Subject: 150 mm diamond dicing blade

We supply sawing shops that slot and slice optical glass, quartz, sapphire, ferrite and ceramic plates. They need a thin round diamond blade, used singly or in gangs, and we expect to sell 4,000 a year.

It goes on saws our customers already own. The spindle is plain, 32 mm to g6, and turns at up to 3,800 rpm. Two flat flanges, 75 to 100 mm across depending on the job, clamp the blade with at least 3 kN. In a gang, flat spacers replace some of the flanges. Guards and saw settings call for an outside diameter of 150 mm, within 0.3 mm.

The slots are 1.5 mm wide on our customers' drawings, within 0.1 mm. With 100 mm flanges the blade must still cut 15 mm deep at the end of its life, and it should give at least 6 mm of radial wear. Chips along a slot in glass should stay under 0.2 mm.

Mounted on a true spindle, before dressing, the edge should run true within 0.1 mm and the sides within 0.05 mm. We measure up to 80 N pushing in towards the spindle, 25 N of drag along the edge and 10 N sideways. Under that side push, with the small flanges, the edge should move no more than 0.15 mm. Every blade must survive a spin at one and a half times top speed.

Blades run flooded with water and rust inhibitor, at 15 to 60 °C, and are rinsed, dried and oiled after use.

Your works has the usual range for abrasive tools: resin moulding, plating, presses and furnaces, machining, grinding and sheet cutting, with outside suppliers for castings, forgings, metal stock, powders and grit.

The designer's answer:

**What a deep, narrow slot demands**

The slot is 1.5 mm wide and 15 mm deep, so most of what enters the work is the body of the blade behind the cutting edge. That body must be thinner than the slot, or it rubs and shuts out the water. It must also be stiff, because 10 N sideways may move the edge only 0.15 mm. These two demands pull against each other and will set the thickness.

The other loads are small. Drag of 25 N at 75 mm radius is 1.9 N m. Top speed is π × 0.150 × 3,800 / 60 = 30 m/s at the edge.

**Where the diamond goes**

The simplest blade is one sintered disc, with grit all through it. It would need about 25,000 mm³ of abrasive mix, against about 5,000 mm³ for a ring alone. Its faces would be as wide as its edge, so it would rub all the way down a 15 mm slot. I reject it.

A steel disc with diamond plated on its edge is stiff and simple to make, but the diamond is a single layer. It cannot give 6 mm of wear. That leaves a steel core carrying a deep abrasive rim.

For the rim's bond I weigh resin against metal. Resin cuts freely but gives way sooner, and the edge rounds, which spoils a slot of fixed width. I choose sintered bronze with 15% tin, holding 200 mesh diamond at about 19% by volume. It holds its shape, yet wears back fast enough to shed blunt grains and bare fresh ones. A dressing stick does the same job when the rim glazes.

The rim is an unbroken ring. Slots in it would carry more water, but each slot edge would strike the glass and risk chips. The section is square, since the grains do the cutting and a bevel would only change the slot.

The ring is 1.5 mm thick and 7 mm wide at full thickness, from 136 mm diameter out to 150 mm. That leaves a margin over the 6 mm of wear. Worn down to 136 mm, the blade still stands 18 mm clear of a 100 mm flange.

**How thick the core can be**

The 75 mm flanges are the worst case for side push, with 37.5 mm of blade free. I treat the loaded part as a cantilever strip 56 mm wide, one and a half times its length. At 1.2 mm thick, I = 56 × 1.2³ / 12 = 8.1 mm⁴, and the edge moves 10 × 37.5³ / (3 × 206,000 × 8.1) = 0.11 mm. At 1.0 mm the same sum gives 0.18 mm, over the limit. The 80 N push towards the spindle adds little to the lean, since the 1.2 mm strip would buckle only at about π² × 206,000 × 8.1 / (4 × 37.5²) = 2,900 N.

A 1.4 mm core would be stiffer but would leave only 0.05 mm a side in the slot, most of it used up by grinding tolerances. With 1.2 mm the clearance is 0.15 mm a side, and 0.12 mm at worst. Of the 0.11 mm lean, about 0.06 mm falls within a 15 mm deep slot, so the steel stays off the walls.

The core is spring steel of the 65Mn kind. Side push puts only about 28 MPa into it at the flange (375 N mm over a 56 × 1.2 mm section), so working load does not decide the grade. Knocks in handling and jolts in the cut do, because a soft disc would stay bent.

The bore is 32 H7 and plain. Friction drives the blade. Even if all the grip acted at the edge of the bore, 2 × 0.1 × 3,000 N × 0.016 m = 9.6 N m, five times the cutting torque. In a gang the same clamp carries every blade's torque, so this covers five blades; a longer gang needs its own sum, with its real flanges and clamping force. Keyways or pin holes would add nothing. Both core faces are flat from the bore outwards, so any flange or gang spacer in the range seats on steel.

**Keeping the rim on a 1.2 mm edge**

A finished ring could be brazed to the core, but it would meet a plain edge 1.2 mm wide and would need centring. I press the rim from powder round the core instead. The powder takes the shape of whatever it meets, so the edge can carry keys, even one that no finished ring could slide into.

There are two keys. For torque, 130 round gullets 0.3 mm deep leave teeth at a 3.3 mm pitch. Cutting torque puts 28 N on the seam. If only the ten nearest teeth carried it, on about 0.21 mm² each, the pressure would be 13 MPa. For side loads, a groove runs round the middle of the edge, 0.6 mm wide at the tooth tips and 0.2 mm at its floor, 0.25 mm deeper than the gullets. Its sloping flanks let in both the grinding wheel and the powder.

The keys don't do everything. Side push at the edge bends the seam by 10 × 7.5 = 75 N mm. Spread over 15 mm of bonded seam, 1.2 mm thick, that is 21 MPa. The bronze tongue alone, 0.38 mm thick at the gullet floor, would see about 200 MPa. So the metal bond has to be sound, and the core's edge gets a thin copper plating to help it. Each turn repeats the bending, and the seam's fatigue strength isn't known yet. It must be measured on sample rims before release.

**Making it, 4,000 a year**

The core is laser-cut from hardened 1.5 mm strip. At this number I'd rather not build and keep a blanking die. Laser cutting asks for through cuts only, and round gullets suit it. The bore is ground to 31.8 mm to fit the mould's plug, and the tips and groove are form-ground. The edge is then plated with the faces masked.

The rim is cold pressed round the core, then hot pressed at about 650 °C and 35 MPa. On a ring from 135.6 to 150.2 mm diameter that is about 115 kN. This heat spares the diamond but draws the steel from about 45 to 30 HRC. The working stress is low, but a hard knock will bend the blade sooner. That stays open: if knock trials bend the first blades, the core needs a steel that keeps more of its hardness at this heat.

Heat may also move the steel, so the core's final faces and bore are ground afterwards, with 0.15 mm to come off each face and 0.1 mm a side in the bore. The wheel needs somewhere to run out. I let it pass 0.2 mm beyond the teeth, so the bronze lies flush with the steel out to 136 mm and steps up there. The rim's sides and edge are then ground true to the core's face and bore.

Steel strip, bronze powder and grit are bought in. There are no fasteners.

**Order of assembly**

1. Clean the plated core, check it is flat, and lay it over the mould's plug.
2. Close the cover and band, then spread the weighed mix level round the core.
3. Press, heat, and cool shut to 300 °C.
4. Stress relieve the blade clamped flat.
5. Grind the core's faces and bore, then the rim.
6. Check flatness, run-out and balance; dress, spin, oil and box.

**Check against the brief**

- Spindle and flanges: met. Bore 32.000 to 32.025 mm, flat steel beyond the 100 mm flange.
- Outside diameter: met, 150 ± 0.125 mm.
- Slot width: the rim sweeps 1.46 to 1.54 mm. The slot itself is to be tested, since grains stand out after dressing.
- Wear: met, at least 6.8 mm with both diameters at their limits.
- Depth with 100 mm flanges: met, 18 mm on a worn-out blade.
- Chips under 0.2 mm: to be tested on glass.
- Edge run-out: met, 0.09 mm at worst. That is 0.04 mm in the blade and 0.05 mm from the loosest fit on a g6 spindle.
- Side run-out: ground within 0.04 mm, but to be tested (see below).
- Side movement: 0.11 mm by estimate, to be tested.
- Overspeed: to be tested on every blade. Spin alone gives 7,800 × 45² = 16 MPa of hoop stress, but cooling may leave another 45 to 100 MPa in the rim. The bond's tensile strength has still to be found and set against the total, up to 116 MPa, before release.
- Coolant: met, as long as the blade is dried and oiled after use. The steel is bare and will rust if left wet.

The main weak spot is flatness. Bronze shrinks more than steel and squeezes the core as it cools. I estimate a margin of 1.5 to 3 before the blade dishes. The first blades must be checked for this before the rest are pressed.

design.py (build123d, millimetres) builds the pieces and their assembly, and ends with product, the parts list, where each made piece names the folder of its shop programs. Its other words: joins: how the copies of a body hold; order: each copy with the way it comes from, and how far; show: about six seconds of the product at work; stands: false if it is held, hung or bolted down; mounted: what a wall, door or bench holds; spins: how it spins; part_of: the larger machine; in_place: wound, tied or threaded where it sits; yearly: how many are made in a year; spec: the ratings, loads, sizes and flows of such a product; tolerances: datums, sizes and fits that matter, by piece.

FILE: design.py
"""Metal-bond diamond dicing blade for glass and ceramics, shape 1A1R, 150 x 1.5 x 32."""
from build123d import *


BLADE_D = 150
BORE_D = 32  # ISO 286 H7, for a saw spindle of 32 g6
RIM_W = 7
RIM_T = 1.5  # the width of the cut
CORE_T = 1.2  # clears each wall of the cut by 0.15
TEETH = 130
ROOT_D = 135
GULLET_R = 1.5
TOOTH_H = 0.3
GROOVE_D, GROOVE_W, GROOVE_FLOOR = 134.5, 0.6, 0.2  # round the middle of the core's edge
STRIP_T, PLUG_D = 1.5, 31.8  # the core's thickness and bore while the rim is pressed on
CELSIUS = [15, 60]  # under flood coolant

CORE_D = ROOT_D + 2 * TOOTH_H
RIM_ID = BLADE_D - 2 * RIM_W
RIM_R = (BLADE_D - RIM_W) / 2
GROOVE = [(CORE_D / 2, -GROOVE_W / 2), (GROOVE_D / 2, -GROOVE_FLOOR / 2),
          (GROOVE_D / 2, GROOVE_FLOOR / 2), (CORE_D / 2, GROOVE_W / 2)]
DATUMS = [[BORE_D, 0, -CORE_T / 2], [BORE_D / 2, 0, 0]]  # A: the face on the saw's fixed flange; B: the bore
CENTRE = (0, 0, BLADE_D / 2)
SPINDLE_AXIS = (0, 1, 0)
UPRIGHT = Location(CENTRE, (90, 0, 0))


def make_core(thickness=CORE_T, bore=BORE_D):
    """Ground steel disc, clamped by the saw's flanges; its teeth drive the rim, its groove holds it sideways."""
    with BuildPart() as core:
        with BuildSketch():
            Circle(CORE_D / 2)
        extrude(amount=thickness / 2, both=True)
        with BuildSketch(Plane.XZ):
            Polygon(*GROOVE, align=None)
        revolve(mode=Mode.SUBTRACT)
        with PolarLocations(ROOT_D / 2 + GULLET_R, TEETH):
            Hole(GULLET_R)
        Hole(bore / 2)
    return core.part


def make_rim():
    """Unbroken abrasive ring, sintered on the core. The grit does the cutting, so its edge is square."""
    core = make_core()
    with BuildPart() as rim:
        with BuildSketch():
            Circle(BLADE_D / 2)
            Circle(RIM_ID / 2, mode=Mode.SUBTRACT)
        extrude(amount=RIM_T / 2, both=True)
        # The bond fills gullets and groove, and is ground flush with the core to just past the teeth.
        Cylinder(RIM_ID / 2, CORE_T)
        Hole(BORE_D / 2)
        add(core, mode=Mode.SUBTRACT)
    return rim.part


if __name__ == "__main__":
    assembly = Compound(children=[
        UPRIGHT * make_core(),  # Core-1
        UPRIGHT * make_rim(),  # Rim-1
    ])

product = {
    "name": "Metal-bond diamond dicing blade",
    "yearly": 4000,
    "part_of": "precision dicing saw",
    "stands": False,
    "mounted": ["Core-1"],  # between the saw's flanges, 75 to 100 across
    "pieces": {
        # Bare, oiled 65Mn; the rim's pressing heat draws it from 45 to about 30 HRC
        "Core": {"folder": "core", "material": "spring steel", "finish": "#4a4547 steel"},
        "Rim": {"folder": "rim", "material": "sintered bronze", "finish": "bronze"},
    },
    # The core lies in the mould; the powder is poured round its plated edge and hot pressed there.
    "joins": [["Rim-1", "Core-1", "overmould"]],
    "order": [{"put": ["Core-1"]}, {"put": ["Rim-1"], "in_place": "poured"}],
    "spins": {"axis": SPINDLE_AXIS, "at": CENTRE},
    "show": [{"move": {"spin": 1440}, "seconds": 6, "steady": True}],
    "spec": {
        "size": [BLADE_D, RIM_T, BLADE_D],
        "grams": 165,
        "rpm": 3800,  # 30 m/s at the rim
        "use": "wet",
        "range_c": CELSIUS,
        "celsius": CELSIUS,
        "wetted": ["Core-1", "Rim-1"],
        "meets": ["water with rust inhibitor"],
        "mates": [["Core-1", f"spindle bore {BORE_D} H7", CENTRE, SPINDLE_AXIS]],
        "loads": [
            {"on": "Rim-1", "newtons": 80, "way": [0, 0, 1], "at": [0, 0, 0]},  # feed
            {"on": "Rim-1", "newtons": 25, "way": [1, 0, 0], "at": [0, 0, 0]},  # cutting drag
            {"on": "Rim-1", "newtons": 10, "way": [0, 1, 0], "at": [0, 0, 0]},  # side thrust
        ],
    },
    # Both pieces are gauged on the finished blade, from the core's face and bore.
    "tolerances": {
        "Core": {"general": "ISO 2768-fH", "datums": DATUMS,
                 "features": [{"at": [BORE_D / 2, 0, 0], "size": "H7", "ra": 0.8},
                              *[{"at": [BORE_D, 0, side * CORE_T / 2], "place": 0.01, "ra": 0.4} for side in (1, -1)]]},
        # Radial and side run-out stay within 0.04, and each side stands 0.12 or more proud of the core.
        "Rim": {"general": "ISO 2768-fH", "datums": DATUMS,
                "features": [{"at": [BLADE_D / 2, 0, 0], "size": "js11", "position": 0.04},
                             *[{"at": [RIM_R, 0, side * RIM_T / 2], "place": 0.02} for side in (1, -1)]]},
    },
}
